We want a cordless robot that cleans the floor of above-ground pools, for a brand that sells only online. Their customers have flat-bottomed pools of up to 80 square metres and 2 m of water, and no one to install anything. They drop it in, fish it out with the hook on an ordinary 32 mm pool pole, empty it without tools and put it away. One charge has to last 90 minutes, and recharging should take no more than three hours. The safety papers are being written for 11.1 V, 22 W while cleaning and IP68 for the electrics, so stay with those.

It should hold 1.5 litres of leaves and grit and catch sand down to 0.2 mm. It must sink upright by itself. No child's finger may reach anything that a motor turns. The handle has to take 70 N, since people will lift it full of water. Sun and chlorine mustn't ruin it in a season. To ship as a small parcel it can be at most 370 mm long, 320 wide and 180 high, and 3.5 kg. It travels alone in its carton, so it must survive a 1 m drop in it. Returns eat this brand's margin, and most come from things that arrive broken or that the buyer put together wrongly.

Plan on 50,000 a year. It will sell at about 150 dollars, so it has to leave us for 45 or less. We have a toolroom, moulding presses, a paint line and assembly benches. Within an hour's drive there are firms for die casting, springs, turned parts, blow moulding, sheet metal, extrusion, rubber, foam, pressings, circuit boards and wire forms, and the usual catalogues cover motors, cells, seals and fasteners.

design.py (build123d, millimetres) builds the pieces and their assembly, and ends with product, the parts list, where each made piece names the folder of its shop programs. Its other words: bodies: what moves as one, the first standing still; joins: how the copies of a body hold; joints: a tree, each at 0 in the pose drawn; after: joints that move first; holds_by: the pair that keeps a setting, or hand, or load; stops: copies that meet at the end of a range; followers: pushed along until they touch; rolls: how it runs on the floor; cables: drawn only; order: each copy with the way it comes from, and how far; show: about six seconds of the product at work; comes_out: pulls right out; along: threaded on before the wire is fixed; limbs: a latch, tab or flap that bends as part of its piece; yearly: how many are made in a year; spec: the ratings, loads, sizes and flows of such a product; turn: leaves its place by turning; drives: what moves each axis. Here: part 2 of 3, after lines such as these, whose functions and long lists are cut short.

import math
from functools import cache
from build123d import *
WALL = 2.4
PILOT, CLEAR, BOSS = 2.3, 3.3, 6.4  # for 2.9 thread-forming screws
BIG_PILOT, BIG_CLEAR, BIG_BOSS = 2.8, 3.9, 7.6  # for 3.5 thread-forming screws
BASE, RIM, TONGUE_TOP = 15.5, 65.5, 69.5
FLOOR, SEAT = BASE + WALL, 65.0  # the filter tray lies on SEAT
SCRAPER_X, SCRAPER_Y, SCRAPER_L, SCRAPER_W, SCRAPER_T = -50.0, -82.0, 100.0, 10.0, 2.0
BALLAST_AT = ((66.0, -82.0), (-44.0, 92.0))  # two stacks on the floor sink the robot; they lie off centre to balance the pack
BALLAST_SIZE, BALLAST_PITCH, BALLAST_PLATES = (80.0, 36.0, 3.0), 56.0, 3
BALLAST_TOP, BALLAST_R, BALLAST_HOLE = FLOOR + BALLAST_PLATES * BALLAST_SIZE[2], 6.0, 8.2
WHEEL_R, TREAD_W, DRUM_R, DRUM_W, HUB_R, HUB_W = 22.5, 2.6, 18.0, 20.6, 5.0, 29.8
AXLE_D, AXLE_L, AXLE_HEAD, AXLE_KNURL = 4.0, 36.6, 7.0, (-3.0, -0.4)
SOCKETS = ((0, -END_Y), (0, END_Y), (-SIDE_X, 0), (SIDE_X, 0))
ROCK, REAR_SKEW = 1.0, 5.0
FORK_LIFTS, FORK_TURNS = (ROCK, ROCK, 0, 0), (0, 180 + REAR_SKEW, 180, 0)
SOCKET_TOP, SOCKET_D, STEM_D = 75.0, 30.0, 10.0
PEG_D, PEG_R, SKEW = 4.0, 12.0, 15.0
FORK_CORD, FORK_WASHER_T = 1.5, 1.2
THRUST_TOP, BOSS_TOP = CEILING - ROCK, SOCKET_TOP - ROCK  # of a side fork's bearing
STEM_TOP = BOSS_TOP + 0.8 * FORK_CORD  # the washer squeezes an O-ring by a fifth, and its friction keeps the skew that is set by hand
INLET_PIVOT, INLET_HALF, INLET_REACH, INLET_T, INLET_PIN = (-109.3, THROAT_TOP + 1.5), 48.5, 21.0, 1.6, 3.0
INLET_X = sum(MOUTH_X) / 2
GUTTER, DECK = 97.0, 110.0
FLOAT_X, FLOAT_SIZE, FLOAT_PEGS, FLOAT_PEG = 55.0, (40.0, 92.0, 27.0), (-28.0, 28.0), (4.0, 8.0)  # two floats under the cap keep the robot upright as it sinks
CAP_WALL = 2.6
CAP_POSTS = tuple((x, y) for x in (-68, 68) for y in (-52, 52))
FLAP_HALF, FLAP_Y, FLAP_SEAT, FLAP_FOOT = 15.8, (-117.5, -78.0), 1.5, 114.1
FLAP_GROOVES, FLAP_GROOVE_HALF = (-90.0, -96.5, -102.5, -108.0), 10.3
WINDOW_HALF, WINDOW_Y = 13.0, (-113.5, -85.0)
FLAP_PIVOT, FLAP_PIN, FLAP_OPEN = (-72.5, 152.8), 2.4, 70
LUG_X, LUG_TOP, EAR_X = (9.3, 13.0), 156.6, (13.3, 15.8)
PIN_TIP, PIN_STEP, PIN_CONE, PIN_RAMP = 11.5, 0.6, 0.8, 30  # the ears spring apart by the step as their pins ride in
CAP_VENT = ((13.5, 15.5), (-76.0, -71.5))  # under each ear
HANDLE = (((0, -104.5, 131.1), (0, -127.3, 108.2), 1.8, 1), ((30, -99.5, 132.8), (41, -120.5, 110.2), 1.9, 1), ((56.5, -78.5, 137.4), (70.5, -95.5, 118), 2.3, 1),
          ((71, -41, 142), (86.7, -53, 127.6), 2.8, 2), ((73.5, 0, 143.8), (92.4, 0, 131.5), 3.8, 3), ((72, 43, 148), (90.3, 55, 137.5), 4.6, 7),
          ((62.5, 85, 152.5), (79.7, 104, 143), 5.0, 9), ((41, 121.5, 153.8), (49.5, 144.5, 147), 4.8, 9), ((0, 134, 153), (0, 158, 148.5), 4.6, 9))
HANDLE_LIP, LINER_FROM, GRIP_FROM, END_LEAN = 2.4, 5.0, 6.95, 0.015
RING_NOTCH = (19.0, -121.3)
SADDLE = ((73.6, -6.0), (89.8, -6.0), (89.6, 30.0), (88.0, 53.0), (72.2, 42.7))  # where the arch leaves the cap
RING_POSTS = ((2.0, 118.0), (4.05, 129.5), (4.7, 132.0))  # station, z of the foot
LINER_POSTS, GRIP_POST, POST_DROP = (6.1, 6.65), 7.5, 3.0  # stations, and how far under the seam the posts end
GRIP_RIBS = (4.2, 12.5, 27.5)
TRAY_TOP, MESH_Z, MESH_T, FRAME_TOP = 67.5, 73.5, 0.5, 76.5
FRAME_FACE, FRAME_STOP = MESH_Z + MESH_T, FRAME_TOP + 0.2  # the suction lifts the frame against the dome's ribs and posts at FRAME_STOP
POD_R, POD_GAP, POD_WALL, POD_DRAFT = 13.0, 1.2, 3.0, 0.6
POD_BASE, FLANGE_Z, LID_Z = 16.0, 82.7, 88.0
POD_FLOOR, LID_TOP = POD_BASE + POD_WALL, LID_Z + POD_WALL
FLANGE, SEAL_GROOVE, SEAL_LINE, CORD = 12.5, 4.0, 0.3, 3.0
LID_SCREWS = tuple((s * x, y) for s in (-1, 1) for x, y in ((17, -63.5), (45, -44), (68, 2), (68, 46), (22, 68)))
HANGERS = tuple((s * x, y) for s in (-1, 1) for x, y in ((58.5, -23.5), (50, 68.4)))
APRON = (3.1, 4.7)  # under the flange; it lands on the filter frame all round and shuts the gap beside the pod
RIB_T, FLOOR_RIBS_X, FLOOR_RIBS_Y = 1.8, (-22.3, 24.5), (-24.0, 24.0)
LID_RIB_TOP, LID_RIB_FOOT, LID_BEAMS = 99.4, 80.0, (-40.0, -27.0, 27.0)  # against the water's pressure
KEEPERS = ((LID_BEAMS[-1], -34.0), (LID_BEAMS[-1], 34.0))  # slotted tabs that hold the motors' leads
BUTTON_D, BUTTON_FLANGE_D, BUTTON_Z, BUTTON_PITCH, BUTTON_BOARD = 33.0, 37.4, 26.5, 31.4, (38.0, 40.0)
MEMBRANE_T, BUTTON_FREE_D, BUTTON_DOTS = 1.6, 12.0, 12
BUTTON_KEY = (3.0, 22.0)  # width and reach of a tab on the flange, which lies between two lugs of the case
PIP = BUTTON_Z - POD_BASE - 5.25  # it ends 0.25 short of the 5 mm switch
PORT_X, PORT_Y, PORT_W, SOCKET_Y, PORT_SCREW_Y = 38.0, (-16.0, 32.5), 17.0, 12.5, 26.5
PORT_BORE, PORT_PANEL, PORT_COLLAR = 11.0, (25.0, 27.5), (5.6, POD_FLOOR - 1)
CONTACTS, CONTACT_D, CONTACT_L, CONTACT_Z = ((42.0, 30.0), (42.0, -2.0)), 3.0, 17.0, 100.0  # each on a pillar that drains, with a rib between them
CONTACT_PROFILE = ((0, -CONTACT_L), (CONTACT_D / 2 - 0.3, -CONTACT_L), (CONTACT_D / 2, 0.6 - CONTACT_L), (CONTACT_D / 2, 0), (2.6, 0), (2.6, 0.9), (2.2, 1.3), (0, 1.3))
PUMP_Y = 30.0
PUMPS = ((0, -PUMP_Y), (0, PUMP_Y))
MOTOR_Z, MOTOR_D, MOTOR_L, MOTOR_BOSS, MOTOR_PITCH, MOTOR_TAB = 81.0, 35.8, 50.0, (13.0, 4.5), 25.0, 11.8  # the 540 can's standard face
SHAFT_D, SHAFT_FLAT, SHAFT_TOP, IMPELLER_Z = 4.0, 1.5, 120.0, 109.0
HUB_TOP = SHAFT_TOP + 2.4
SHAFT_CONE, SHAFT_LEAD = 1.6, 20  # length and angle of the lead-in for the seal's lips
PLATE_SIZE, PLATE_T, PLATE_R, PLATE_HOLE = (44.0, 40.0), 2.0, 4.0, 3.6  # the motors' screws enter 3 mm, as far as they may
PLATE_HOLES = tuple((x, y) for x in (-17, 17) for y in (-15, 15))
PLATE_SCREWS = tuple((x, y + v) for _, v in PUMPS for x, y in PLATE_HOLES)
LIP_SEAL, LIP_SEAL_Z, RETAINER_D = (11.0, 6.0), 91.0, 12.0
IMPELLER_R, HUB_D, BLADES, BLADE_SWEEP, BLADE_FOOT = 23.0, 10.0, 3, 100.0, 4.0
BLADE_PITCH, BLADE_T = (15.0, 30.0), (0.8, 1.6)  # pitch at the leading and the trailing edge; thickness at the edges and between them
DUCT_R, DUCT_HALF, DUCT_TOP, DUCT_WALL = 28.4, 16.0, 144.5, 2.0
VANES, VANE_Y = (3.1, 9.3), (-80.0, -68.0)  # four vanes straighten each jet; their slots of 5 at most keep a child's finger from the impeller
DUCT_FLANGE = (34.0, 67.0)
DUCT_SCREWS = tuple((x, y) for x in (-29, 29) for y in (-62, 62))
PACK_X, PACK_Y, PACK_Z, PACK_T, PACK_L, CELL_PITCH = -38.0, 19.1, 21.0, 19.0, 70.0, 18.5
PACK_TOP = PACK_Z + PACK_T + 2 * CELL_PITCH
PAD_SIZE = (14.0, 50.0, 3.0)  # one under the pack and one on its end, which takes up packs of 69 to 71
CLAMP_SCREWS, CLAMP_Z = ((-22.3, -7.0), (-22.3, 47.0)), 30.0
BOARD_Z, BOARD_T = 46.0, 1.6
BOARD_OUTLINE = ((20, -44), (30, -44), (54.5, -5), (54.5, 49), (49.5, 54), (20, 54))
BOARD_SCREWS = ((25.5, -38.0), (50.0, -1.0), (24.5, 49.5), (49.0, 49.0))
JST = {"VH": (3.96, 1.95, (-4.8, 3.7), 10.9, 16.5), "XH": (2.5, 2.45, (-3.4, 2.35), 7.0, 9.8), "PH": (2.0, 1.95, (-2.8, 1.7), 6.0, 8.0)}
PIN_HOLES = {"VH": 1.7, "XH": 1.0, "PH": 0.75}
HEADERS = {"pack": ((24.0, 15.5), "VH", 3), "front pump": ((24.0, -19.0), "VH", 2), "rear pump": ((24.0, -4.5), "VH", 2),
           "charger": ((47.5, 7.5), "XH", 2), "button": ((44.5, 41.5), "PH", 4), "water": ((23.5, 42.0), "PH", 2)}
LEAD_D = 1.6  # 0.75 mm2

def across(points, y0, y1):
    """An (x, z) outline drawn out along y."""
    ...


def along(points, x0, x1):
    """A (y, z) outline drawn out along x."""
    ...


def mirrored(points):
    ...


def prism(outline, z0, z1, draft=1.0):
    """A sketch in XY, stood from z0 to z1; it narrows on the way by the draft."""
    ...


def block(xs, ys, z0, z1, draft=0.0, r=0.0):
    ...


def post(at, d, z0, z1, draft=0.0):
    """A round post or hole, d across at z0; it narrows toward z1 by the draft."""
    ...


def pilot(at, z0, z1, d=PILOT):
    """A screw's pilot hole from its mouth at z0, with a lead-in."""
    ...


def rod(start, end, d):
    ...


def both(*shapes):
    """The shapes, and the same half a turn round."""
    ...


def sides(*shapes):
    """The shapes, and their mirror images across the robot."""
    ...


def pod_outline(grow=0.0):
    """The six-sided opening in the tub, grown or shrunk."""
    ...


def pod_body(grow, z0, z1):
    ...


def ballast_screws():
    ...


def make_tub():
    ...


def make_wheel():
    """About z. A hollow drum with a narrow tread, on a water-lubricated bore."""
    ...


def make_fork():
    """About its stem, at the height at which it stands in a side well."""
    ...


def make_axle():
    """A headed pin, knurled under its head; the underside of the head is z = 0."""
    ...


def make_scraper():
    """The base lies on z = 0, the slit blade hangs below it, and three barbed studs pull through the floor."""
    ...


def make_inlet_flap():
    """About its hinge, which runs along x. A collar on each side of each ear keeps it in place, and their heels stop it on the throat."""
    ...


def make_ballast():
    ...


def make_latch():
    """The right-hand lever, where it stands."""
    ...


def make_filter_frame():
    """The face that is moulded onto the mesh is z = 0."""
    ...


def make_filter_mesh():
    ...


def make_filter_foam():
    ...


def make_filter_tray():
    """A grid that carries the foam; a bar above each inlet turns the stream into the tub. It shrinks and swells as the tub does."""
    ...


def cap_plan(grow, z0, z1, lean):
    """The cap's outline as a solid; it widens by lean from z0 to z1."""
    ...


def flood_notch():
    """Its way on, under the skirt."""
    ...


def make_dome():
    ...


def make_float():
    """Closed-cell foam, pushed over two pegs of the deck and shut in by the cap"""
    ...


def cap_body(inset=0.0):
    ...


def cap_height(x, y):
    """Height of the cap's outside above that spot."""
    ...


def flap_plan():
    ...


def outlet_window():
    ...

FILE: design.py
def hinge_lug():
    y, z = FLAP_PIVOT
    with BuildPart() as lug:
        add(block((LUG_X[0] - 0.2, LUG_X[1] + 0.1), (y - 3.6, y + 4.7), z - 8, LUG_TOP, 0.8))
        fillet(lug.edges().filter_by(Axis.X).group_by(Axis.Z)[-1].sort_by(Axis.Y)[0], 2.8)
        add(across([(LUG_X[0] - 3.2, z - 6), (LUG_X[0] + 1, z - 6), (LUG_X[0] + 1, LUG_TOP - 0.8), (LUG_X[0] - 0.3, LUG_TOP - 0.8)], y, y + 2))
        roof = [(y + 2.8, z + 1.8), (y + 4.4, z + 1.8), (y + 4.4, LUG_TOP - 0.8), (y + 3.6, LUG_TOP), (y + 2.2, LUG_TOP), (y + 2.2, z + 2.7)]
        add(along(roof, LUG_X[1] - 1, EAR_X[1] - 0.2))  # it stops the ear
        # The pin rides in from the front along a shallow groove and clicks into its bore; forced past the stop, it rides out again up a ramp
        r, floor, groove, out = FLAP_PIN / 2 + 0.15, PIN_TIP - 0.3, PIN_TIP + PIN_STEP, LUG_X[1] + 1
        way = rod((floor, y, z), (out, y, z), 2 * r) + along([(y, z - r + 0.05), (y - 4, z - r - 0.3), (y - 4, z + r + 0.3), (y, z + r - 0.05)], floor, out)
        ramp_end = y - 0.2 - (groove - floor) / math.tan(math.radians(PIN_RAMP))
        with BuildSketch(mode=Mode.PRIVATE) as depth:
            Polygon((floor, y + 2), (floor, y - 0.2), (groove, ramp_end), (groove, y - 5), (out, y - 5), (out, y + 2), align=None)
        add(way & prism(depth.sketch, z - 3, z + 3, 0), mode=Mode.SUBTRACT)
    return lug.part


def ring_cups(grow):
    """Pockets in the cap for the ring's posts, hidden under the ring."""
    return sides(*[post(handle_spot(t)[:2], BOSS + 1.6 + 2 * grow, 150, foot - grow, 0.6) for t, foot in RING_POSTS])


@cache
def saddles(inset=0.0):
    """They carry the ring up to where its arch stands free."""
    with BuildSketch() as outline:
        Polygon(*SADDLE, align=None)
        if inset:
            offset(amount=-inset, kind=Kind.INTERSECTION)
    under = handle_loft(lambda place, *_: [[place(-0.2, -0.15 - 1.2 * inset), place(1.2, -0.15 - 1.2 * inset)], [place(1.2, -40), place(-0.2, -40)]], 3.5, 5.3)
    return sides(prism(outline.sketch, 118 - inset, 152, 0.7) & under)


def make_cap():
    with BuildPart() as cap:
        add([cap_body() & cap_plan(0, GUTTER, 170, -0.8), *saddles()])
        room = cap_body(CAP_WALL) & cap_plan(-2, GUTTER - 1, 170, -0.8)
        add([room, *saddles(2)], mode=Mode.SUBTRACT)
        inside = cap_body(CAP_WALL / 2)
        add([post(at, BIG_BOSS + 0.8, 150, DECK, 0.6) & inside for at in CAP_POSTS])
        add([cup & (inside + saddles(1)) for cup in ring_cups(2)])
        add(both(*sides(hinge_lug() - inside)))
        seat = block((-FLAP_HALF - 0.25, FLAP_HALF + 0.25), (FLAP_Y[0] - 6, FLAP_Y[1] + 0.25), FLAP_FOOT, 155)  # it runs out level, so that the flap slides in
        add(both(seat - cap_body(FLAP_SEAT), outlet_window(), *sides(block(*CAP_VENT, 143, 152))), mode=Mode.SUBTRACT)
        add([*ring_cups(0), *sides(spine(0.3)), *both(flood_notch())], mode=Mode.SUBTRACT)
        add(sides(*[post(handle_spot(t)[:2], CLEAR, foot - 3, foot + 1) for t, foot in RING_POSTS]), mode=Mode.SUBTRACT)
        add([pilot(at, DECK, cap_height(*at) - 5, BIG_PILOT) for at in CAP_POSTS], mode=Mode.SUBTRACT)
    return cap.part


def make_outlet_flap():
    """The front flap, where it lies."""
    y, z = FLAP_PIVOT
    with BuildPart() as flap:
        add((flap_plan() & cap_body(-0.15)) - cap_body(FLAP_SEAT - 0.03))
        for v in FLAP_GROOVES:
            add(block((-FLAP_GROOVE_HALF, FLAP_GROOVE_HALF), (v - 0.6, v + 0.6), 105, 155, 0, 0.55) - cap_body(0.4), mode=Mode.SUBTRACT)
        with BuildSketch(Plane.YZ.offset(10)) as side:
            Polygon((y, z - 2.4), (FLAP_Y[1], z - 4.4), (FLAP_Y[1], z - 5.8), (y - 11, z - 8), (y - 10.8, z - 2.4), (y - 2.6, z + 3.3), (y + 0.1, z + 2.3), align=None)
            fillet(side.vertices().sort_by(Axis.X)[1], 4)
            with Locations((y, z)):
                Circle(2.5)
        ear = extrude(side.sketch, 10, dir=(1, 0, 0), mode=Mode.PRIVATE) & block((EAR_X[0] - 0.1, EAR_X[1] - 0.05), (-100, -60), z - 11, z + 5, 0.6)
        tip = Solid.make_cone(FLAP_PIN / 2 - 0.65, FLAP_PIN / 2, PIN_CONE, Plane((PIN_TIP, y, z), z_dir=(1, 0, 0)))
        add(sides(ear, tip + rod((PIN_TIP + PIN_CONE, y, z), (EAR_X[0] + 1, y, z), FLAP_PIN)))
    return flap.part


def station(t):
    """Inner foot, outer foot, crown and belly at any place t along the handle, 0 in front to 8 behind."""
    rows = [(*i, *o, crown, belly) for i, o, crown, belly in HANDLE]
    turned = lambda r: (-r[0], *r[1:3], -r[3], *r[4:])
    rows = [turned(rows[1]), *rows, turned(rows[-2])]
    k = min(int(t), len(HANDLE) - 2)
    u = t - k
    v = [b + u * (c - a) / 2 + u * u * (2 * a - 5 * b + 4 * c - d) / 2 + u ** 3 * (3 * b - a - 3 * c + d) / 2 for a, b, c, d in zip(*rows[k:k + 4])]
    return Vector(v[:3]), Vector(v[3:6]), v[6], v[7]


def handle_spot(t):
    inner, outer, _, _ = station(t)
    return tuple((inner + outer) / 2)


def handle_loft(section, t0=0.0, t1=8.0, lean=(0, 0)):
    """Half the handle through sections; section(place, crown, belly, wall) gives runs of points, each a line or a curve. lean drafts the two ends."""
    count, wires = max(round(3 * (t1 - t0)), 4), []
    for k in range(count + 1):
        inner, outer, crown, belly = station(t0 + (t1 - t0) * k / count)
        chord = outer - inner
        flat = Vector(chord.X, chord.Y, 0)
        rise = Vector(0, 0, 1) + Vector(-flat.Y, flat.X, 0).normalized() * (lean[0] + (lean[1] - lean[0]) * k / count)
        place = lambda s, up, out=0.0: inner + chord * (s + out / flat.length) + rise * up
        runs = section(place, crown, belly, WALL * chord.length / flat.length)
        edges = [Edge.make_spline(run, parameters=list(range(len(run)))) if len(run) > 2 else Edge.make_line(*run) for run in runs]
        wires.append(Wire([*edges, *(Edge.make_line(a[-1], b[0]) for a, b in zip(runs, runs[1:] + runs[:1]) if (a[-1] - b[0]).length > 1e-6)]))
    return Solid.make_loft(wires)


def crown_run(place, crown, drop=0.0, inset=0.1):
    shape = ((0.07, 0.5), (0.22, 0.88), (0.46, 1), (0.71, 0.84), (0.9, 0.44))
    return [place(0, HANDLE_LIP - drop, inset), *(place(s, HANDLE_LIP + crown * f - drop, inset * (1 - 2 * s)) for s, f in shape), place(1, HANDLE_LIP - drop, -inset)]


def ring_section(place, crown, belly, wall):
    high = HANDLE_LIP + crown - wall
    hollow = [place(1, 0, -2), place(0.78, 0.68 * high), place(0.48, high), place(0.22, 0.8 * high), place(0, 0, 2)]
    return [[place(0, 0), place(0, HANDLE_LIP, 0.1)], crown_run(place, crown), [place(1, 0), place(1, 0, -2)], hollow]


def ring_half_wall(place, crown, belly, wall):
    """All that lies under the middle of the ring's wall."""
    return [crown_run(place, crown, wall / 2, 1), [place(1, -45, -1), place(0, -45, 1)]]


@cache
def spine(grow=0.0):
    """The deep rib that carries the arch from its posts on the saddle; grown, the slot that it lies in."""
    def section(place, crown, belly, wall):
        top, foot = HANDLE_LIP + crown - wall / 2, 2.9 - belly - grow
        return [[place(0.5, top, -1.2 - grow), place(0.5, top, 1.2 + grow)], [place(0.5, foot, 1 + grow), place(0.5, foot, -1 - grow)]]
    return handle_loft(section, RING_POSTS[1][0], LINER_FROM + 0.2 if grow else LINER_POSTS[0])


def ring_notch(grow=0.0):
    half, end = RING_NOTCH
    return block((-half - 3 - grow, half + 3 + grow), (end - 3 - grow, -90), 145, 105, 6 if not grow else 5.5, 6 + grow)


def notch_bevel():
    """It breaks the notch's upper edge, in the plane of the ring's face."""
    half, end = RING_NOTCH
    with BuildSketch() as outline:
        Polygon(*mirrored([(half + 3.1, 0), (half + 5.6, 34)]), align=None)
        fillet(outline.vertices().group_by(Axis.Y)[0], 6.5)
    return Plane((0, end - 4.9, 116.9), x_dir=(1, 0, 0), z_dir=(0, -0.66, 0.75)) * prism(outline.sketch, 0, -4.6, 42)


def make_handle_ring():
    with BuildPart() as ring:
        add(handle_loft(ring_section, -2 / 3, 26 / 3))
        split(bisect_by=Plane.YZ)
        x, y, z = handle_spot(LINER_POSTS[0])
        add(spine() - post((x, y), 10.8, z - 14, z - POST_DROP + 0.2, 1))
        feet = [*RING_POSTS, *((t, handle_spot(t)[2] - POST_DROP) for t in (*LINER_POSTS, GRIP_POST))]
        for t, foot in feet:
            x, y, z = handle_spot(t)
            add(post((x, y), BOSS + 0.4, z + 12, foot, 0.6) & handle_loft(ring_half_wall, t - 0.35, t + 0.35))
            add(pilot((x, y), foot, min(foot + 12, z + station(t)[2] + 0.4), PILOT + 0.1), mode=Mode.SUBTRACT)
        add(ring_notch(1.8) & handle_loft(lambda place, crown, belly, wall: [crown_run(place, crown, wall / 2, 1), [place(1, 0.1, -1), place(0, 0.1, 1)]], 0, 1))
        add([ring_notch(), notch_bevel()], mode=Mode.SUBTRACT)
        mirror(about=Plane.YZ)
    return ring.part


def belly_section(inset):
    def section(place, crown, belly, wall):
        top, deep = (1.0 if inset else -0.1), belly - inset * wall / WALL
        shape = ((0.04, 0.5), (0.2, 0.92), (0.46, 1), (0.75, 0.82), (0.935, 0.42))
        return [[place(0, top, inset + 0.1), *(place(s, -deep * f, inset * (1 - 2 * s)) for s, f in shape), place(1, top, -inset - 0.1)]]
    return section


def under_shell(t0, t1, posts, shut):
    """A length of the shell that closes the arch from below, with wells for its screws."""
    with BuildPart() as shell:
        add(handle_loft(belly_section(0), t0, t1, (-END_LEAN, END_LEAN * shut)))
        add(handle_loft(belly_section(2), t0 + 0.05, t1 - 0.05 * shut, (-END_LEAN, END_LEAN * shut)), mode=Mode.SUBTRACT)
        for t in posts:
            x, y, z = handle_spot(t)
            add(post((x, y), 9.8, z - 14, z - POST_DROP, 1) & handle_loft(belly_section(1), t - 0.25, t + 0.25))
            add([post((x, y), 6.6, z - 14, z - POST_DROP - 2, 1), post((x, y), CLEAR, z - 7, z)], mode=Mode.SUBTRACT)
    return shell.part


@cache
def make_right_liner():
    with BuildPart() as liner:
        add(under_shell(LINER_FROM, GRIP_FROM - 0.005, LINER_POSTS, True))
        add(spine(0.3), mode=Mode.SUBTRACT)
    return liner.part


def make_left_liner():
    with BuildPart() as liner:
        add(make_right_liner().mirror(Plane.YZ))
    return liner.part


def make_grip():
    with BuildPart() as grip:
        add(under_shell(GRIP_FROM, 8, [GRIP_POST], False))
        proud = handle_loft(lambda place, crown, belly, wall: [[place(0.06, -0.4 * belly), place(0.2, -belly - 0.5), place(0.46, -belly - 1), place(0.72, -0.85 * belly - 0.7), place(0.9, -0.35 * belly)]], GRIP_FROM, 8)
        for x in GRIP_RIBS:
            add((proud & block((x - 0.7, x + 0.7), (110, 165), 160, 135, 0.5)) - handle_loft(belly_section(1), GRIP_FROM, 8))
        mirror(about=Plane.YZ)
    return grip.part


def hood_outline(inset, z):
    r, half = DUCT_R - inset, DUCT_HALF - inset
    turn, neck, end = math.radians(16), WINDOW_Y[1] + 7, WINDOW_Y[0] - 2.5 + inset
    x, y = r * math.cos(turn), -PUMP_Y - r * math.sin(turn)
    sides_and_end = Wire.make_polygon([(u, v, z) for u, v in mirrored([(x, y), (half, neck), (half, end)])], close=False)
    return Wire([Edge.make_three_point_arc((-x, y, z), (0, r - PUMP_Y, z), (x, y, z)), *sides_and_end.edges()])


def hood(inset):
    """One pump's chamber and its passage to the outlet."""
    return Solid.make_loft([hood_outline(inset, DECK - bool(inset)), hood_outline(inset + 0.5, DUCT_TOP - inset)], ruled=True)


def make_duct():
    with BuildPart() as duct:
        add(both(hood(0)))
        add(block((-DUCT_FLANGE[0], DUCT_FLANGE[0]), (-DUCT_FLANGE[1], DUCT_FLANGE[1]), DECK, DECK + DUCT_WALL, 0, 6))
        add(both(hood(DUCT_WALL)), mode=Mode.SUBTRACT)
        add(both(*sides(*[block((x - 0.9, x + 0.9), VANE_Y, DUCT_TOP - 1, DECK + 0.5, 0.55) for x in VANES])))
        add([post(at, CLEAR, DECK - 1, DECK + 3) for at in DUCT_SCREWS], mode=Mode.SUBTRACT)
        add(cap_body(CAP_WALL + 0.2), mode=Mode.INTERSECT)
    return duct.part


# ---- The sealed pod


def port_recess(grow, z0, z1):
    """The bed of the port plug: square at the screw, round at the pull tab."""
    with BuildSketch() as outline:
        with Locations((PORT_X, sum(PORT_Y) / 2)):
            Rectangle(PORT_W + 2 * grow, PORT_Y[1] - PORT_Y[0] + 2 * grow)
        fillet(outline.vertices().group_by(Axis.Y)[0], 7 + grow)
        fillet(outline.vertices().group_by(Axis.Y)[-1], 1.5 + grow)
    return prism(outline.sketch, z0, z1, 0)


def button_screws():
    return [(x * BUTTON_PITCH / 2, y * BUTTON_PITCH / 2) for x in (-1, 1) for y in (-1, 1)]

def make_pod_case():
    socket, port_screw = (PORT_X, SOCKET_Y), (PORT_X, PORT_SCREW_Y)
    groove_floor = LID_Z - 0.77 * CORD
    with BuildPart() as case:
        add(pod_body(-POD_GAP, POD_BASE, FLANGE_Z + 1))
        fillet(case.faces().sort_by(Axis.Z)[0].edges(), 1)
        add(prism(pod_outline(FLANGE), FLANGE_Z, groove_floor, 0))
        add(prism(pod_outline(SEAL_LINE + SEAL_GROOVE / 2 + 1.6), groove_floor, LID_Z, 0))
        add([post(at, BOSS + 0.6, groove_floor, LID_Z) for at in (*LID_SCREWS, *HANGERS)])
        add(prism(pod_outline(SEAL_LINE + SEAL_GROOVE / 2), groove_floor, LID_Z + 1, 0) - prism(pod_outline(SEAL_LINE - SEAL_GROOVE / 2), FLANGE_Z, LID_Z + 2, 0), mode=Mode.SUBTRACT)
        add(pod_body(-POD_GAP - POD_WALL, POD_FLOOR, LID_Z + 1), mode=Mode.SUBTRACT)
        add(prism(pod_outline(APRON[1]), FLANGE_Z, FRAME_TOP, 0.8) - prism(pod_outline(APRON[0]), FRAME_TOP, FLANGE_Z, 0.8))
        # Floor: ribs, port, bosses and the pack's cradle
        half, in_walls = RIB_T / 2, pod_body(-POD_GAP - POD_WALL / 2, POD_BASE, LID_Z)
        add([block((x - half, x + half), (-70, 70), POD_FLOOR - 0.5, 27, 0.6) & in_walls for x in FLOOR_RIBS_X])
        add([block(FLOOR_RIBS_X, (y - half, y + half), POD_FLOOR - 0.5, 24, 0.6) for y in FLOOR_RIBS_Y])
        add(sides(block((BUTTON_KEY[0] / 2, BUTTON_KEY[0] / 2 + RIB_T), (BUTTON_FLANGE_D / 2 + 0.8, FLOOR_RIBS_Y[1]), POD_FLOOR, POD_FLOOR + 2.5, 0.6)))
        add([port_recess(2.4, POD_FLOOR - 1, POD_FLOOR + 2.6), post(socket, PORT_BORE + 5.2, POD_FLOOR, PORT_PANEL[1], 1), post(port_screw, BOSS, POD_FLOOR, 30, 1)])
        bosses = [*((at, BUTTON_Z) for at in button_screws()), *((at, CLAMP_Z) for at in CLAMP_SCREWS), *((at, BOARD_Z) for at in BOARD_SCREWS)]
        add([post(at, BOSS, POD_FLOOR - 0.5, top, 0.6) for at, top in bosses])
        side, end = PACK_X - PACK_T / 2 - 0.4, PACK_Y - PACK_L / 2 - 0.1
        for y in (PACK_Y - 20, PACK_Y + 20):
            add(across([(-58, POD_FLOOR - 0.5), (side, POD_FLOOR - 0.5), (side - 0.3, 46), (side - 2.5, 50), (-58, 50)], y - 2, y + 2) & block((-60, 0), (y - 1, y + 1), POD_FLOOR - 0.5, 51, 0.5))
        stop = along([(end, POD_FLOOR - 0.5), (end - 0.15, 32), (end - 1.2, 35), (end - 2.1, 35), (end - 2.3, POD_FLOOR - 0.5)], PACK_X - 7, PACK_X + 7)
        add(stop & block((PACK_X - 6, PACK_X + 6), (end - 5, end + 5), POD_FLOOR - 0.5, 36, 0.6))
        add([pilot(at, top, max(POD_FLOOR - 1.2, top - 22)) for at, top in bosses], mode=Mode.SUBTRACT)
        add([port_recess(0, POD_BASE - 1, POD_FLOOR), post(socket, PORT_BORE + 0.1, POD_FLOOR, PORT_PANEL[0], 0.6), post(socket, 8.2, POD_FLOOR, 30)], mode=Mode.SUBTRACT)
        add(post(port_screw, PORT_COLLAR[0], POD_FLOOR + 0.5, PORT_COLLAR[1]))  # the screw is tight on this collar, not on the rubber
        add(pilot(port_screw, PORT_COLLAR[1], 28), mode=Mode.SUBTRACT)
        add(post((0, 0), BUTTON_D, POD_BASE - 1, POD_FLOOR + 0.5), mode=Mode.SUBTRACT)
        add([*(post(at, CLEAR, FLANGE_Z - 1, LID_Z + 1) for at in LID_SCREWS), *(post(at, BIG_CLEAR, FLANGE_Z - 1, LID_Z + 1) for at in HANGERS)], mode=Mode.SUBTRACT)
    return case.part


def make_pod_seal():
    """A round cord, moulded to the groove's shape."""
    path = pod_outline(SEAL_LINE).wire()
    with BuildPart() as seal:
        with BuildSketch(Plane(path @ 0, z_dir=path % 0)):
            Circle(CORD / 2)
        sweep(path=path)
    return seal.part


def lid_ribs():
    """Cross ribs and a spine on top, which drain to the sides; a grid through the motors' bosses and deep beams below."""
    half, plate_top = RIB_T / 2, MOTOR_Z + PLATE_T
    xs, ys = (sorted({at[k] for at in PLATE_SCREWS}) for k in (0, 1))
    lengthwise = lambda x, z0, z1: block((x - half, x + half), (-80, 80), z0, z1, 0.6)
    crosswise = lambda y, z0, z1: block((-80, 80), (y - half, y + half), z0, z1, 0.6)
    on_top = [lengthwise(0, LID_TOP, LID_RIB_TOP), *(crosswise(y, LID_TOP, LID_RIB_TOP) for y in ys)]
    below = [*(lengthwise(x, LID_Z, plate_top + 0.4) for x in (0, *xs)), *(crosswise(y, LID_Z, plate_top + 0.4) for y in ys), *(lengthwise(x, LID_Z, LID_RIB_FOOT) for x in LID_BEAMS)]
    over, under = prism(pod_outline(3), LID_TOP, LID_RIB_TOP, 20), prism(pod_outline(-4.4), LID_Z, LID_RIB_FOOT, 3)
    return [*(rib & over for rib in on_top), *(rib & under for rib in below)]


def keeper(x, y):
    """A tab on a beam; the two leads of a motor are pressed into its slot."""
    foot = LID_RIB_FOOT - 6
    return block((x - 0.8, x + 0.8), (y - 3.5, y + 3.5), LID_RIB_FOOT, foot, 0.6) - block((x - 2, x + 2), (y - LEAD_D / 2 - 0.06, y + LEAD_D / 2 + 0.06), foot, LID_RIB_FOOT - 0.5, 0.6)


def make_pod_lid():
    """Each motor is centred by its boss, and its plate is screwed down round that seal's hub, so that shaft and seal stay in line when the lid gives."""
    bore, width = LIP_SEAL
    plate_top, seat = MOTOR_Z + PLATE_T, MOTOR_Z + MOTOR_BOSS[1] + 0.4
    with BuildPart() as lid:
        add(prism(pod_outline(FLANGE), LID_Z, LID_TOP, 0))
        add(prism(pod_outline(-3.7), LID_Z, LID_Z - 2.5, 3) - prism(pod_outline(-5.5), LID_Z - 3, LID_Z + 1, 0))  # spigot
        add([post(at, BOSS, LID_TOP, 97, 1) for at in LID_SCREWS])
        for at in PUMPS:
            add([post(at, bore + 5.4, LID_TOP, LID_RIB_TOP, 1), post(at, MOTOR_BOSS[0] + 4.4, LID_Z, plate_top, 1)])
        add([boss for at in PLATE_SCREWS for boss in (post(at, BOSS, LID_Z, plate_top, 1), post(at, BOSS, LID_TOP, 93.6, 1))])
        add([post(at, CONTACT_D + 4, LID_TOP, CONTACT_Z, 2) for at in CONTACTS])
        add([*lid_ribs(), *(keeper(*at) for at in KEEPERS)])
        for at in PUMPS:
            add([post(at, MOTOR_BOSS[0] + 0.16, plate_top, seat, 0.55), post(at, RETAINER_D, seat, LIP_SEAL_Z, 0.55), post(at, bore, LIP_SEAL_Z, LIP_SEAL_Z + width, 0.55), post(at, SHAFT_D + 1, LID_Z, 105),
                 post(at, MOTOR_BOSS[0] + 1.2, plate_top, plate_top + 1, 30), post(at, RETAINER_D + 0.8, seat, seat + 0.7, 32), post(at, bore + 0.6, LIP_SEAL_Z, LIP_SEAL_Z + 0.6, 30)], mode=Mode.SUBTRACT)
        add([*(pilot(at, LID_Z, 97) for at in LID_SCREWS), *(pilot(at, plate_top, 91.4) for at in PLATE_SCREWS)], mode=Mode.SUBTRACT)
        add([*(post(at, BIG_CLEAR, LID_Z, LID_TOP) for at in HANGERS), *(post(at, CONTACT_D + 0.3, LID_Z, CONTACT_Z, 0.55) for at in CONTACTS)], mode=Mode.SUBTRACT)
    return lid.part


def make_water_contact():
    """A headed pin; the underside of its head is z = 0."""
    with BuildPart() as pin:
        with BuildSketch(Plane.XZ):
            Polygon(*CONTACT_PROFILE, align=None)
        revolve(axis=Axis.Z)
    return pin.part


def motor_screws(y=0.0):
    return [(x * MOTOR_PITCH / 2, y) for x in (-1, 1)]


def make_motor_plate():
    """One for each motor; its outer holes are wide, so that only the motor's boss locates it."""
    with BuildPart() as plate:
        with BuildSketch():
            RectangleRounded(*PLATE_SIZE, PLATE_R)
            Circle(MOTOR_BOSS[0] / 2 + 0.1, mode=Mode.SUBTRACT)
            with Locations(*motor_screws()):
                Circle(CLEAR / 2, mode=Mode.SUBTRACT)
            with Locations(*PLATE_HOLES):
                Circle(PLATE_HOLE / 2, mode=Mode.SUBTRACT)
        extrude(amount=PLATE_T)
    return plate.part


def make_motor():
    """The can hangs below its face, z = 0."""
    boss, high = MOTOR_BOSS
    with BuildPart() as motor:
        add(post((0, 0), MOTOR_D, 0, 7 - MOTOR_L))
        fillet(motor.faces().sort_by(Axis.Z)[-1].edges(), 0.9)
        add([post((0, 0), MOTOR_D - 1, 7 - MOTOR_L, -MOTOR_L), post((0, 0), boss, -MOTOR_L, -MOTOR_L - 3), post((0, 0), boss, 0, high)])
        chamfer(motor.edges().group_by(Axis.Z)[-1], 0.3)
        add(sides(block((MOTOR_TAB - 0.25, MOTOR_TAB + 0.25), (-1.8, 1.8), -MOTOR_L, -MOTOR_L - 6)))
        add([post((0, 0), SHAFT_D + 0.04, high, -MOTOR_L), *sides(post((MOTOR_PITCH / 2, 0), 3, 0, -6), block((-6, 6), (16, 20), -18, -8), block((-6, 6), (-20, -16), -18, -8))], mode=Mode.SUBTRACT)
    return motor.part


def make_motor_shaft():
    """Its tip is a cone, and its flat has rounded edges and runs out on a ramp, so that they pass the seal's lips; it is fitted greased, under a thin sleeve."""
    top, foot = SHAFT_TOP - MOTOR_Z, IMPELLER_Z - MOTOR_Z
    with BuildPart() as shaft:
        add([post((0, 0), SHAFT_D, 0.1 - MOTOR_L, top - SHAFT_CONE), post((0, 0), SHAFT_D, top - SHAFT_CONE, top, SHAFT_LEAD)])
        run_out = foot - 1 / math.tan(math.radians(SHAFT_LEAD))
        add(across([(SHAFT_FLAT, top + 1), (SHAFT_FLAT, foot), (SHAFT_FLAT + 1, run_out), (SHAFT_FLAT + 1, top + 1)], -5, 5), mode=Mode.SUBTRACT)  # its edges' R0.3 isn't drawn
        add(post((0, 0), 2, top, top - 7), mode=Mode.SUBTRACT)
    return shaft.part


def make_lip_seal():
    """Two lips with grease between them, in a rubber-covered ring."""
    r, outer, w = SHAFT_D / 2, LIP_SEAL[0] / 2, LIP_SEAL[1]
    with BuildPart() as seal:
        with BuildSketch(Plane.XZ):
            Polygon((r + 0.6, 0), (outer - 0.3, 0), (outer, 0.4), (outer, w - 0.4), (outer - 0.3, w), (outer - 1, w), (outer - 1, 1.6), (r + 1.5, 1.6), (r + 1.7, w - 0.6), (r + 0.8, w - 0.6), (r, w - 1.6), (r + 0.7, 1.4), (r, 0.5), align=None)
        revolve(axis=Axis.Z)
    return seal.part


def make_seal_retainer():
    """A spacer, shut in between the motor's boss and the seal, which it backs against the water's pressure."""
    high = LIP_SEAL_Z - MOTOR_Z - MOTOR_BOSS[1] - 0.2
    with BuildPart() as bush:
        add(post((0, 0), RETAINER_D - 0.25, 0, high, 0.55))
        chamfer(bush.edges().group_by(Axis.Z)[-1], 0.4)
        add(post((0, 0), SHAFT_D + 3, 0, high, 1), mode=Mode.SUBTRACT)
    return bush.part


def blade(r, under=0.0):
    """A left-handed, cambered screw blade; turned anticlockwise from above, it lifts the water. With under, all that lies so deep below its middle."""
    (leading, trailing), (edge, thick) = BLADE_PITCH, BLADE_T
    sections = []
    for u in (k / 6 for k in range(7)):
        z = BLADE_FOOT + BLADE_SWEEP / 360 * (leading * u + (trailing - leading) * u * u / 2)
        half = (thick - (thick - edge) * (2 * u - 1) ** 2) / 2
        low, high = (z - under, z) if under else (z - half, z + half)
        outline = Wire.make_polygon([(r[0], 0, low - 0.3), (r[1], 0, low), (r[1], 0, high), (r[0], 0, high + 0.3)])
        sections.append(outline.rotate(Axis.Z, BLADE_SWEEP * (0.5 - u)))
    return Solid.make_loft(sections)


def make_impeller():
    top, high = SHAFT_TOP - IMPELLER_Z, HUB_TOP - IMPELLER_Z
    with BuildPart() as impeller:
        add(post((0, 0), HUB_D, 0, high, 0.6))
        root = blade((HUB_D / 2 - 1.4, HUB_D), high) & post((0, 0), HUB_D + 0.3, high, 0, 0.55)  # under each blade the draft runs the other way
        add([(blade((HUB_D / 2 - 1, IMPELLER_R)) + root).rotate(Axis.Z, 360 * k / BLADES) for k in range(BLADES)])
        bore = post((0, 0), SHAFT_D + 0.24, 0, top - SHAFT_CONE, 0.55) + post((0, 0), SHAFT_D + 0.05, top - SHAFT_CONE, top, SHAFT_LEAD) + post((0, 0), SHAFT_D + 0.9, 0, 0.5, 40)
        add([bore - block((SHAFT_FLAT + 0.01, 5), (-5, 5), top + 1, -1, 0.55), post((0, 0), 2.2, top, top + 3)], mode=Mode.SUBTRACT)
    return impeller.part


def make_membrane():
    """The button: a flat silicone cap with a pip under the switch; its face is z = 0."""
    r, flange = BUTTON_D / 2, BUTTON_FLANGE_D / 2
    with BuildPart() as membrane:
        with BuildSketch(Plane.XZ):
            Polygon((0, 0), (5, 0), (5.4, 0.3), (5.8, 0), (r - 3, 0), (r - 2.4, 0.5), (r - 1.8, 0), (r, 0), (r, POD_WALL), (flange, POD_WALL), (flange, POD_WALL + 2), (r - 2, POD_WALL + 2),
                    (r - 2, MEMBRANE_T), (3, MEMBRANE_T), (2.2, PIP), (0, PIP), align=None)
        revolve(axis=Axis.Z)
        with PolarLocations(r - 0.9, BUTTON_DOTS):
            Cylinder(0.6, 0.8, mode=Mode.SUBTRACT)
        add(block((-BUTTON_KEY[0] / 2, BUTTON_KEY[0] / 2), (r, BUTTON_KEY[1]), POD_WALL, POD_WALL + 1.5))
    return membrane.part


def make_membrane_ring():
    """A clear cup under the button board. Its rim squeezes the membrane's flange by a fifth; its floor carries all but the middle
    of the membrane, so that deep water doesn't press the switch and a finger doesn't crush it."""
    r, rim, free = BUTTON_D / 2, BUTTON_FLANGE_D / 2 + 0.1, BUTTON_FREE_D / 2
    foot, floor = POD_FLOOR + 1.6, POD_BASE + MEMBRANE_T
    with BuildPart() as ring:
        with BuildSketch(Plane.XZ):
            Polygon((free, floor), (r - 2.3, floor), (r - 2.2, foot + 0.5), (r - 0.2, foot + 0.5), (r - 0.2, foot), (rim, foot), (rim - 0.1, BUTTON_Z), (r + 0.4, BUTTON_Z),
                    (r + 0.3, foot + 2.1), (r - 3.7, foot + 2.1), (r - 3.8, floor + 1.6), (free, floor + 1.6), align=None)
        revolve(axis=Axis.Z)
    return ring.part


def make_port_plug():
    socket, screw = (PORT_X, SOCKET_Y), (PORT_X, PORT_SCREW_Y)
    with BuildPart() as plug:
        add(port_recess(-0.4, POD_BASE + 0.6, POD_FLOOR))
        add(block((20, 60), (PORT_SCREW_Y - 5, 50), POD_BASE, POD_FLOOR - 1.2), mode=Mode.SUBTRACT)
        stopper = post(socket, PORT_BORE + 0.9, POD_FLOOR, POD_FLOOR + 3) + post(socket, PORT_BORE + 0.9, POD_FLOOR + 3, POD_FLOOR + 4.2, 28)  # the bore squeezes its wall by a fifth
        add([stopper, block((PORT_X - 1, PORT_X + 1), (PORT_Y[0] + 4, SOCKET_Y - 6), POD_BASE + 1, POD_BASE - 1.5, 5, 0.9)])
        add([post(socket, PORT_BORE - 3.5, POD_FLOOR + 4.2, POD_FLOOR, 3), post(socket, 9, POD_BASE, POD_BASE + 1), post(screw, PORT_COLLAR[0], POD_BASE, POD_FLOOR)], mode=Mode.SUBTRACT)
    return plug.part


def make_charging_socket():
    """For a 5.5 x 2.1 barrel plug; the flange seats on z = 0."""
    with BuildPart() as socket:
        add([post((0, 0), 10, 0, 2), post((0, 0), 8, 0, -8), post((0, 0), 6.5, -8, -9), *sides(block((2, 2.4), (-1.2, 1.2), -9, -13))])
        add(post((0, 0), 5.7, 2, -7) - post((0, 0), 2, -7, 1), mode=Mode.SUBTRACT)
    return socket.part


def make_pack():
    """Three 18650 cells, one above the other, in a sleeve, with their protection board across one end."""
    with BuildPart() as pack:
        with BuildSketch(Plane.XZ):
            with Locations(*[(0, PACK_T / 2 + k * CELL_PITCH) for k in range(3)]):
                Circle(PACK_T / 2)
            with Locations((0, PACK_T / 2 + CELL_PITCH)):
                Rectangle(PACK_T - 5, 2 * CELL_PITCH)
        extrude(amount=PACK_L / 2, both=True)
    return pack.part


def make_pack_pad():
    with BuildPart() as pad:
        with BuildSketch():
            RectangleRounded(*PAD_SIZE[:2], 2)
        extrude(amount=PAD_SIZE[2])
    return pad.part


def make_pack_clamp():
    side, (x, _) = PACK_X + PACK_T / 2 + 0.1, CLAMP_SCREWS[0]
    ys = CLAMP_SCREWS[0][1] - 5, CLAMP_SCREWS[1][1] + 5
    with BuildPart() as clamp:
        add(across([(PACK_X - 7, PACK_TOP), (side, PACK_TOP), (side + 0.6, CLAMP_Z), (x + 3.4, CLAMP_Z), (x + 3.4, CLAMP_Z + 2), (side + 2.6, CLAMP_Z + 2), (side + 2, PACK_TOP + 2), (PACK_X - 7, PACK_TOP + 2)], ys[0] - 1, ys[1] + 1))
        add(block((-60, 0), ys, CLAMP_Z - 1, PACK_TOP + 3, 0.6), mode=Mode.INTERSECT)
        add([post(at, CLEAR, CLAMP_Z, CLAMP_Z + 2) for at in CLAMP_SCREWS], mode=Mode.SUBTRACT)
    return clamp.part


def header_pin(name, k):
    """Where that way's lead leaves the plug."""
    (x, y), series, _ = HEADERS[name]
    return x + k * JST[series][0], y, BOARD_Z + BOARD_T + JST[series][4]


def make_controller():
    with BuildPart() as board:
        with BuildSketch():
            Polygon(*BOARD_OUTLINE, align=None)
            with Locations(*BOARD_SCREWS):
                Circle(1.6, mode=Mode.SUBTRACT)
            for name, (_, series, ways) in HEADERS.items():
                with Locations(*[header_pin(name, k)[:2] for k in range(ways)]):
                    Circle(PIN_HOLES[series] / 2, mode=Mode.SUBTRACT)
        extrude(amount=BOARD_T)
    return board.part


def make_button_board():
    with BuildPart() as board:
        with BuildSketch():
            Rectangle(*BUTTON_BOARD)
            with Locations(*button_screws()):
                Circle(1.6, mode=Mode.SUBTRACT)
        extrude(amount=BOARD_T)
    return board.part


# ---- Standard parts; a screw bears on z = 0 and points to -z


def pan_screw(d, length, head, high, point):
    with BuildPart() as screw:
        with BuildSketch(Plane.XZ):
            Polygon((0, -length), (d * (0.1 if point else 0.38), -length), (d / 2, (0.8 if point else 0.12) * d - length), (d / 2, 0), (head / 2, 0), (head / 2, 0.55 * high), (0.33 * head, high), (0, high), align=None)
        revolve(axis=Axis.Z)
        add([block((-0.27 * head, 0.27 * head), (-0.06 * head, 0.06 * head), high, 0.45 * high).rotate(Axis.Z, turn) for turn in (0, 90)], mode=Mode.SUBTRACT)
    return screw.part


def make_screw():
    return pan_screw(2.9, 9.5, 5.5, 2.4, True)


def make_lid_screw():
    return pan_screw(2.9, 13, 5.5, 2.4, True)


def make_big_screw():
    return pan_screw(3.5, 13, 6.6, 2.9, True)


def make_ballast_screw():
    return pan_screw(3.5, 9.5, 6.6, 2.9, True)


def make_hanger_screw():
    return pan_screw(3.5, 19, 6.6, 2.9, True)


def make_motor_screw():
    return pan_screw(3, 5, 5.6, 2.4, False)


def make_impeller_screw():
    return pan_screw(2, 8, 4, 1.6, False)


def washer(bore, d, thickness):
    with BuildPart() as ring:
        Cylinder(d / 2, thickness, align=(Align.CENTER, Align.CENTER, Align.MIN))
        Hole(bore / 2)
    return ring.part


def make_fork_washer():
    return washer(4.3, 16, FORK_WASHER_T)


def make_port_washer():
    return washer(3.2, 9, 0.8)


def make_fork_ring():
    with BuildPart() as ring:
        Torus((STEM_D + FORK_CORD) / 2, FORK_CORD / 2)
    return ring.part


def make_socket_nut():
    with BuildPart() as nut:
        with BuildSketch():
            RegularPolygon(5, 6, major_radius=False)
            Circle(4, mode=Mode.SUBTRACT)
        extrude(amount=2)
    return nut.part


def jst_body(series, ways, inset, z0, z1):
    pitch, past, (back, front), _, _ = JST[series]
    return block((inset - past, (ways - 1) * pitch + past - inset), (back + inset, front - inset), z0, z1)


def jst_latch(series, ways, play):
    """The barb on one side of a plug, which also keys it; with play, the window that it snaps into."""
    pitch, _, (_, front), high, _ = JST[series]
    x, y, z = (ways - 1) * pitch / 2, front - 0.65, high - 2.5
    return block((x - 1 - play, x + 1 + play), (y - 0.2, front + 1), z - 1.2 - play, z + play) if play else along([(y - 0.2, z - 1.2), (y + 0.4, z), (y - 0.2, z)], x - 1, x + 1)


def jst_header(series, ways):
    """Pin 1 stands on the origin; the pins aren't drawn"""
    high = JST[series][3]
    with BuildPart() as header:
        add(jst_body(series, ways, 0, 0, high))
        add([jst_body(series, ways, 0.6, 1.8, high), jst_latch(series, ways, 0.05)], mode=Mode.SUBTRACT)
    return header.part


def jst_plug(series, ways):
    _, _, _, high, mated = JST[series]
    with BuildPart() as plug:
        add([jst_body(series, ways, 0.65, 1.8, mated), jst_body(series, ways, 0, high + 0.3, mated), jst_latch(series, ways, 0)])
    return plug.part


def make_pack_header():
    return jst_header(*HEADERS["pack"][1:])


def make_pack_plug():
    return jst_plug(*HEADERS["pack"][1:])


def make_pump_header():
    return jst_header(*HEADERS["front pump"][1:])


def make_pump_plug():
    return jst_plug(*HEADERS["front pump"][1:])


def make_charger_header():
    return jst_header(*HEADERS["charger"][1:])


def make_charger_plug():
    return jst_plug(*HEADERS["charger"][1:])


def make_button_header():
    return jst_header(*HEADERS["button"][1:])


def make_button_plug():
    return jst_plug(*HEADERS["button"][1:])


def make_water_header():
    return jst_header(*HEADERS["water"][1:])


def make_water_plug():
    return jst_plug(*HEADERS["water"][1:])


def placed(x=0.0, y=0.0, z=0.0, turn=0.0):
    return Location((x, y, z), (0, 0, turn))


def from_below(x, y, z):
    return Location((x, y, z), (180, 0, 0))


def on_board(header):
    return placed(*HEADERS[header][0], BOARD_Z + BOARD_T)


def handle_screws(stations):
    return [(s * x, y, z - POST_DROP - 2) for x, y, z in map(handle_spot, stations) for s in (1, -1)]


if __name__ == "__main__":
    ends = placed(), placed(turn=180)
    fork_places = [placed(*at, lift, turn) for at, lift, turn in zip(SOCKETS, FORK_LIFTS, FORK_TURNS)]
    screw, big_screw, lid_screw, hanger_screw, motor_screw, impeller_screw = make_screw(), make_big_screw(), make_lid_screw(), make_hanger_screw(), make_motor_screw(), make_impeller_screw()
    wheel, fork, axle, fork_ring, fork_washer, scraper, inlet_flap = make_wheel(), make_fork(), make_axle(), make_fork_ring(), make_fork_washer(), make_scraper(), make_inlet_flap()
    ballast, ballast_screw, latch, outlet_flap, contact = make_ballast(), make_ballast_screw(), make_latch(), make_outlet_flap(), make_water_contact()
    motor, shaft, lip_seal, retainer, impeller = make_motor(), make_motor_shaft(), make_lip_seal(), make_seal_retainer(), make_impeller()
    plate, buoy, pad, pump_header, pump_plug = make_motor_plate(), make_float(), make_pack_pad(), make_pump_header(), make_pump_plug()
    assembly = Compound(children=[
        placed() * make_tub(),  # Tub-1
        *[at * fork for at in fork_places],  # Fork
        *[at * Location((0, 0, WHEEL_R), (0, 90, 0)) * wheel for at in fork_places],  # Wheel
        *[at * Location((-AXLE_L / 2, 0, WHEEL_R), (0, -90, 0)) * axle for at in fork_places],  # Axle
        *[at * placed(z=(BOSS_TOP + STEM_TOP) / 2) * fork_ring for at in fork_places],  # Fork ring
        *[at * placed(z=STEM_TOP) * fork_washer for at in fork_places],  # Fork washer
        *[at * placed(z=STEM_TOP + FORK_WASHER_T) * big_screw for at in fork_places],  # Fork screw
        *[end * placed(SCRAPER_X, SCRAPER_Y, BASE) * scraper for end in ends],  # Scraper
        *[end * placed(INLET_X, *INLET_PIVOT) * inlet_flap for end in ends],  # Inlet flap
        *[placed(*at, FLOOR + k * BALLAST_SIZE[2]) * ballast for k in range(BALLAST_PLATES) for at in BALLAST_AT],  # Ballast
        *[placed(*at, BALLAST_TOP) * fork_washer for at in ballast_screws()],  # Ballast washer
        *[placed(*at, BALLAST_TOP + FORK_WASHER_T) * ballast_screw for at in ballast_screws()],  # Ballast screw
        *[end * latch for end in ends],  # Latch
        placed() * make_filter_tray(),  # Filter tray-1
        placed(z=TRAY_TOP) * make_filter_foam(),  # Filter foam-1
        placed(z=MESH_Z) * make_filter_mesh(),  # Filter mesh-1
        placed(z=FRAME_FACE) * make_filter_frame(),  # Filter frame-1
        placed() * make_dome(),  # Dome-1
        placed() * make_duct(),  # Duct-1
        *[placed(*at, DECK + DUCT_WALL) * screw for at in DUCT_SCREWS],  # Duct screw
        *[end * placed(FLOAT_X, 0, DECK) * buoy for end in ends],  # Float
        placed() * make_cap(),  # Cap-1
        *[from_below(*at, DECK - WALL) * big_screw for at in CAP_POSTS],  # Cap screw
        *[end * outlet_flap for end in ends],  # Outlet flap
        placed() * make_handle_ring(),  # Handle ring-1
        *[from_below(s * handle_spot(t)[0], handle_spot(t)[1], foot - 2) * lid_screw for t, foot in RING_POSTS for s in (1, -1)],  # Ring screw
        placed() * make_right_liner(),  # Right liner-1
        placed() * make_left_liner(),  # Left liner-1
        placed() * make_grip(),  # Grip-1
        *[from_below(*at) * screw for at in handle_screws((*LINER_POSTS, GRIP_POST))],  # Handle screw
        placed() * make_pod_case(),  # Pod case-1
        placed(z=LID_Z - 0.385 * CORD) * make_pod_seal(),  # Pod seal-1
        placed() * make_pod_lid(),  # Pod lid-1
        *[from_below(*at, FLANGE_Z) * lid_screw for at in LID_SCREWS],  # Lid screw
        *[from_below(*at, FLANGE_Z) * hanger_screw for at in HANGERS],  # Hanger screw
        *[placed(*at, CONTACT_Z) * contact for at in CONTACTS],  # Water contact
        *[placed(*at, MOTOR_Z) * plate for at in PUMPS],  # Motor plate
        *[from_below(*at, MOTOR_Z) * screw for at in PLATE_SCREWS],  # Plate screw
        *[placed(*at, MOTOR_Z) * motor for at in PUMPS],  # Motor
        *[placed(*at, MOTOR_Z) * shaft for at in PUMPS],  # Motor shaft
        *[placed(*at, MOTOR_Z + PLATE_T) * motor_screw for _, y in PUMPS for at in motor_screws(y)],  # Motor screw
        *[placed(*at, LIP_SEAL_Z) * lip_seal for at in PUMPS],  # Shaft seal
        *[placed(*at, MOTOR_Z + MOTOR_BOSS[1]) * retainer for at in PUMPS],  # Seal retainer
        *[placed(*at, IMPELLER_Z) * impeller for at in PUMPS],  # Impeller
        *[placed(*at, HUB_TOP) * impeller_screw for at in PUMPS],  # Impeller screw
        placed(z=POD_BASE) * make_membrane(),  # Button membrane-1
        placed() * make_membrane_ring(),  # Membrane ring-1
        from_below(0, 0, BUTTON_Z + BOARD_T) * make_button_board(),  # Button board-1
        *[placed(*at, BUTTON_Z + BOARD_T) * screw for at in button_screws()],  # Button screw
        from_below(PORT_X, SOCKET_Y, PORT_PANEL[0]) * make_charging_socket(),  # Charging socket-1
        placed(PORT_X, SOCKET_Y, PORT_PANEL[1]) * make_socket_nut(),  # Socket nut-1
        placed() * make_port_plug(),  # Port plug-1
        from_below(PORT_X, PORT_SCREW_Y, PORT_COLLAR[1]) * make_port_washer(),  # Port washer-1
        from_below(PORT_X, PORT_SCREW_Y, PORT_COLLAR[1] - 0.8) * screw,  # Port screw-1
        placed(PACK_X, PACK_Y, POD_FLOOR) * pad,  # Pack pad-1
        Location((PACK_X, PACK_Y + PACK_L / 2, (PACK_Z + PACK_TOP) / 2), (-90, 0, 0)) * pad,  # Pack pad-2
        placed(PACK_X, PACK_Y, PACK_Z) * make_pack(),  # Battery pack-1
        placed() * make_pack_clamp(),  # Pack clamp-1
        *[placed(*at, CLAMP_Z + 2) * screw for at in CLAMP_SCREWS],  # Clamp screw
        placed(z=BOARD_Z) * make_controller(),  # Controller-1
        *[placed(*at, BOARD_Z + BOARD_T) * screw for at in BOARD_SCREWS],  # Board screw
        on_board("pack") * make_pack_header(),  # Pack header-1
        on_board("pack") * make_pack_plug(),  # Pack plug-1
        *[on_board(name) * pump_header for name in ("front pump", "rear pump")],  # Pump header
        *[on_board(name) * pump_plug for name in ("front pump", "rear pump")],  # Pump plug
        on_board("charger") * make_charger_header(),  # Charger header-1
        on_board("charger") * make_charger_plug(),  # Charger plug-1
        on_board("button") * make_button_header(),  # Button header-1
        on_board("button") * make_button_plug(),  # Button plug-1
        on_board("water") * make_water_header(),  # Water header-1
        on_board("water") * make_water_plug(),  # Water plug-1
    ])


def copies(name, count):
    return [f"{name}-{k + 1}" for k in range(count)]


def made(name, material, finish, **more):
    return {name: {"folder": name.lower().replace(" ", "_"), "material": material, "finish": finish, **more}}


def stainless(names, size):
    return {name: {"bought": size, "material": "stainless steel 316", "finish": "stainless steel"} for name in names}


def put(names, way, travel):
    return {"put": names if isinstance(names, list) else [names], "from": list(way), "travel": travel}

def lead(colour, d, header, k, *way):
    """A lead that rises out of its plug and runs on through the points of its way."""
    x, y, z = header_pin(header, k)
    points = [Vector(p) for p in ((x, y, z), (x, y, z + 3), *way)]
    heads = [(points[min(i + 1, len(points) - 1)] - points[max(i - 1, 0)]).normalized() for i in range(len(points))]
    return {"d": d, "finish": f"{colour} plastic", "through": [["top", list(p), list(h)] for p, h in zip(points, heads)]}


def motor_leads(header, s):
    """From the plug a loop lies over the controller, long enough to lay the lid beside the case; then through the keeper and down along the can."""
    tab, (kx, ky), y = MOTOR_Z - MOTOR_L - 4, KEEPERS[s > 0], HEADERS[header][0][1]
    leads = []
    for k, colour in enumerate(("red", "blue")):
        x, z = header_pin(header, k)[0], LID_RIB_FOOT - 2 - 2 * k
        loop = ([(x + 3, y + 8, z - 6), (36, 6, z - 5), (38, 26, z - 4), (44, 33, z - 2), (50, 25, z), (49, 0, z), (40, -22, z), (34, -32, z)] if s < 0 else
                [(x + 2, y - 6, z - 3), (x + 4, y - 17, z - 1), (37, -24, z - 5), (45, -12, z - 6), (52, 10, z - 6), (52, 34, z - 5), (45, 42, z - 2), (36, 37, z)])
        u, v = (13.7, 43.6) if k == 0 else (11.3, 45.6)
        down = [(kx + 3, ky, z), (kx, ky, z), (kx - 3, ky, z), (u + 4, s * (v - 3), z - 3), (u, s * v, z - 12), (u, s * v, 50), (u, s * v, 34)]
        end = [(MOTOR_TAB + 0.7, s * 39, tab), (MOTOR_TAB, s * (PUMP_Y + 1.8), tab)] if k == 0 else [(6, s * 43, tab), (-5, s * 41, tab), (-MOTOR_TAB, s * (PUMP_Y + 1.8), tab)]
        leads.append(lead(colour, LEAD_D, header, k, *loop, *down, *end))
    return leads


UP, DOWN = (0, 0, 1), (0, 0, -1)
GREY, BLACK, TEAL = "#6e7072 plastic", "black plastic", "#55cfd2 plastic"
MOTOR_NAME = "brushed DC motor 545, 12 V 22 W, 4500 rpm, 4 mm stainless D shaft"  # the standard can, ordered with a slow winding and a long, flatted and tapped shaft
MOTOR_RATING = {"rated": 0.04, "peak": 0.2, "speed": 3200 * 6, "brake": False}  # under load; a pump then moves about 63 litres a minute, and its jet pushes with 1.8 N
WHEEL_BODIES = ("front wheel", "rear wheel", "left wheel", "right wheel")
PLUGS = (("Pack", "pack", 1), ("Pump", "front pump", 2), ("Charger", "charger", 1), ("Button", "button", 1), ("Water", "water", 1))  # piece, header, copies
plug_copies = lambda half: [copy for name, _, count in PLUGS for copy in copies(f"{name} {half}", count)]
fork_unit = lambda k: [f"{name}-{k}" for name in ("Fork", "Axle", "Fork ring", "Fork washer", "Fork screw")]
TOP_UNIT = [copy for name, count in (
    ("Dome", 1), ("Duct", 1), ("Duct screw", 4), ("Float", 2), ("Cap", 1), ("Cap screw", 4), ("Handle ring", 1), ("Ring screw", 6), ("Right liner", 1), ("Left liner", 1), ("Grip", 1), ("Handle screw", 6),
    ("Pod case", 1), ("Pod seal", 1), ("Pod lid", 1), ("Lid screw", len(LID_SCREWS)), ("Hanger screw", 4), ("Water contact", 2), ("Motor plate", 2), ("Plate screw", len(PLATE_SCREWS)), ("Motor", 2), ("Motor screw", 4),
    ("Shaft seal", 2), ("Seal retainer", 2), ("Button membrane", 1), ("Membrane ring", 1), ("Button board", 1), ("Button screw", 4), ("Charging socket", 1), ("Socket nut", 1), ("Port plug", 1),
    ("Port washer", 1), ("Port screw", 1), ("Pack pad", 2), ("Battery pack", 1), ("Pack clamp", 1), ("Clamp screw", 2), ("Controller", 1), ("Board screw", 4)) for copy in copies(name, count)] + plug_copies("header") + plug_copies("plug")
ENDS = ((1, "front", 1), (2, "rear", -1))  # copy number, name, sign
FORK_RANGES = {"front": [-SKEW, SKEW], "rear": [-SKEW - REAR_SKEW, SKEW - REAR_SKEW]}
LATCHES = ((1, "right latch", 1), (2, "left latch", -1))

product = {
    "name": "Cordless robotic pool cleaner",
    "yearly": 50000,
    "pieces": {  # the plastics that sun and pool water reach are stabilised grades, named here by their base resin
        **made("Tub", "ASA", GREY), **made("Dome", "PC", "clear"), **made("Cap", "ASA", "#77797b plastic"), **made("Duct", "ABS", GREY),
        **made("Handle ring", "PBT-GF30", "#dcdee1 paint"), **made("Right liner", "ASA", "#9a9c9e plastic"), **made("Left liner", "ASA", "#9a9c9e plastic"), **made("Grip", "ASA", TEAL),
        **made("Outlet flap", "ASA", TEAL), **made("Latch", "PC-ABS", GREY), **made("Inlet flap", "acetal (POM)", BLACK), **made("Scraper", "TPE", BLACK),
        **made("Wheel", "acetal (POM)", BLACK), **made("Fork", "acetal (POM)", BLACK), **made("Axle", "stainless steel 316", "stainless steel"), **made("Ballast", "stainless steel 316", "stainless steel"),
        **made("Filter tray", "ABS", "#4a4c4e plastic"), **made("Filter frame", "PP", "white plastic"),
        **made("Filter mesh", "fabric", "#e4e4e4 plastic"),  # woven polyester of 180 micron, which water passes; drawn as a plain sheet
        **made("Filter foam", "foam", "#d8d8d8 plastic"),  # open-cell polyurethane, which water passes; drawn as a plain sheet
        **made("Float", "foam", "white plastic"),
        **made("Pod case", "PC-ABS V0", BLACK), **made("Pod lid", "PC-ABS V0", BLACK), **made("Pod seal", "silicone", "#d9622b rubber"),
        **made("Motor plate", "galvanised steel DX51D", "zinc steel"), **made("Seal retainer", "acetal (POM)", "white plastic"), **made("Impeller", "PP-GF30", BLACK),
        **made("Water contact", "stainless steel 316", "stainless steel"), **made("Button membrane", "silicone", "#8fa0e0 rubber"), **made("Membrane ring", "PC", "clear"),
        **made("Port plug", "silicone", "black rubber"), **made("Pack pad", "foam", "black rubber"), **made("Pack clamp", "ABS V0", BLACK),
        **made("Controller", "FR4", "green"), **made("Button board", "FR4", "green"),
        "Motor": {"bought": MOTOR_NAME, "material": "steel", "finish": "zinc steel", "grams": 165,
                  "threads": [{"male": False, "d": 3, "pitch": 0.5, "from": [s * MOTOR_PITCH / 2, 0, 0], "to": [s * MOTOR_PITCH / 2, 0, -3]} for s in (-1, 1)]},
        "Motor shaft": {"bought": MOTOR_NAME, "material": "stainless steel 316", "finish": "stainless steel", "grams": 9,
                        "threads": [{"male": False, "d": 2, "pitch": 0.4, "from": [0, 0, SHAFT_TOP - MOTOR_Z], "to": [0, 0, SHAFT_TOP - MOTOR_Z - 7]}]},
        "Shaft seal": {"bought": "rotary shaft seal 4 x 11 x 6, double lip, FKM", "material": "rubber FKM", "finish": "black rubber", "grams": 0.8},
        "Battery pack": {"bought": "lithium-ion battery pack 3S1P 18650, 11.1 V 3.5 Ah, with protection board and thermistor", "finish": "#2a62c9 plastic", "grams": 155},
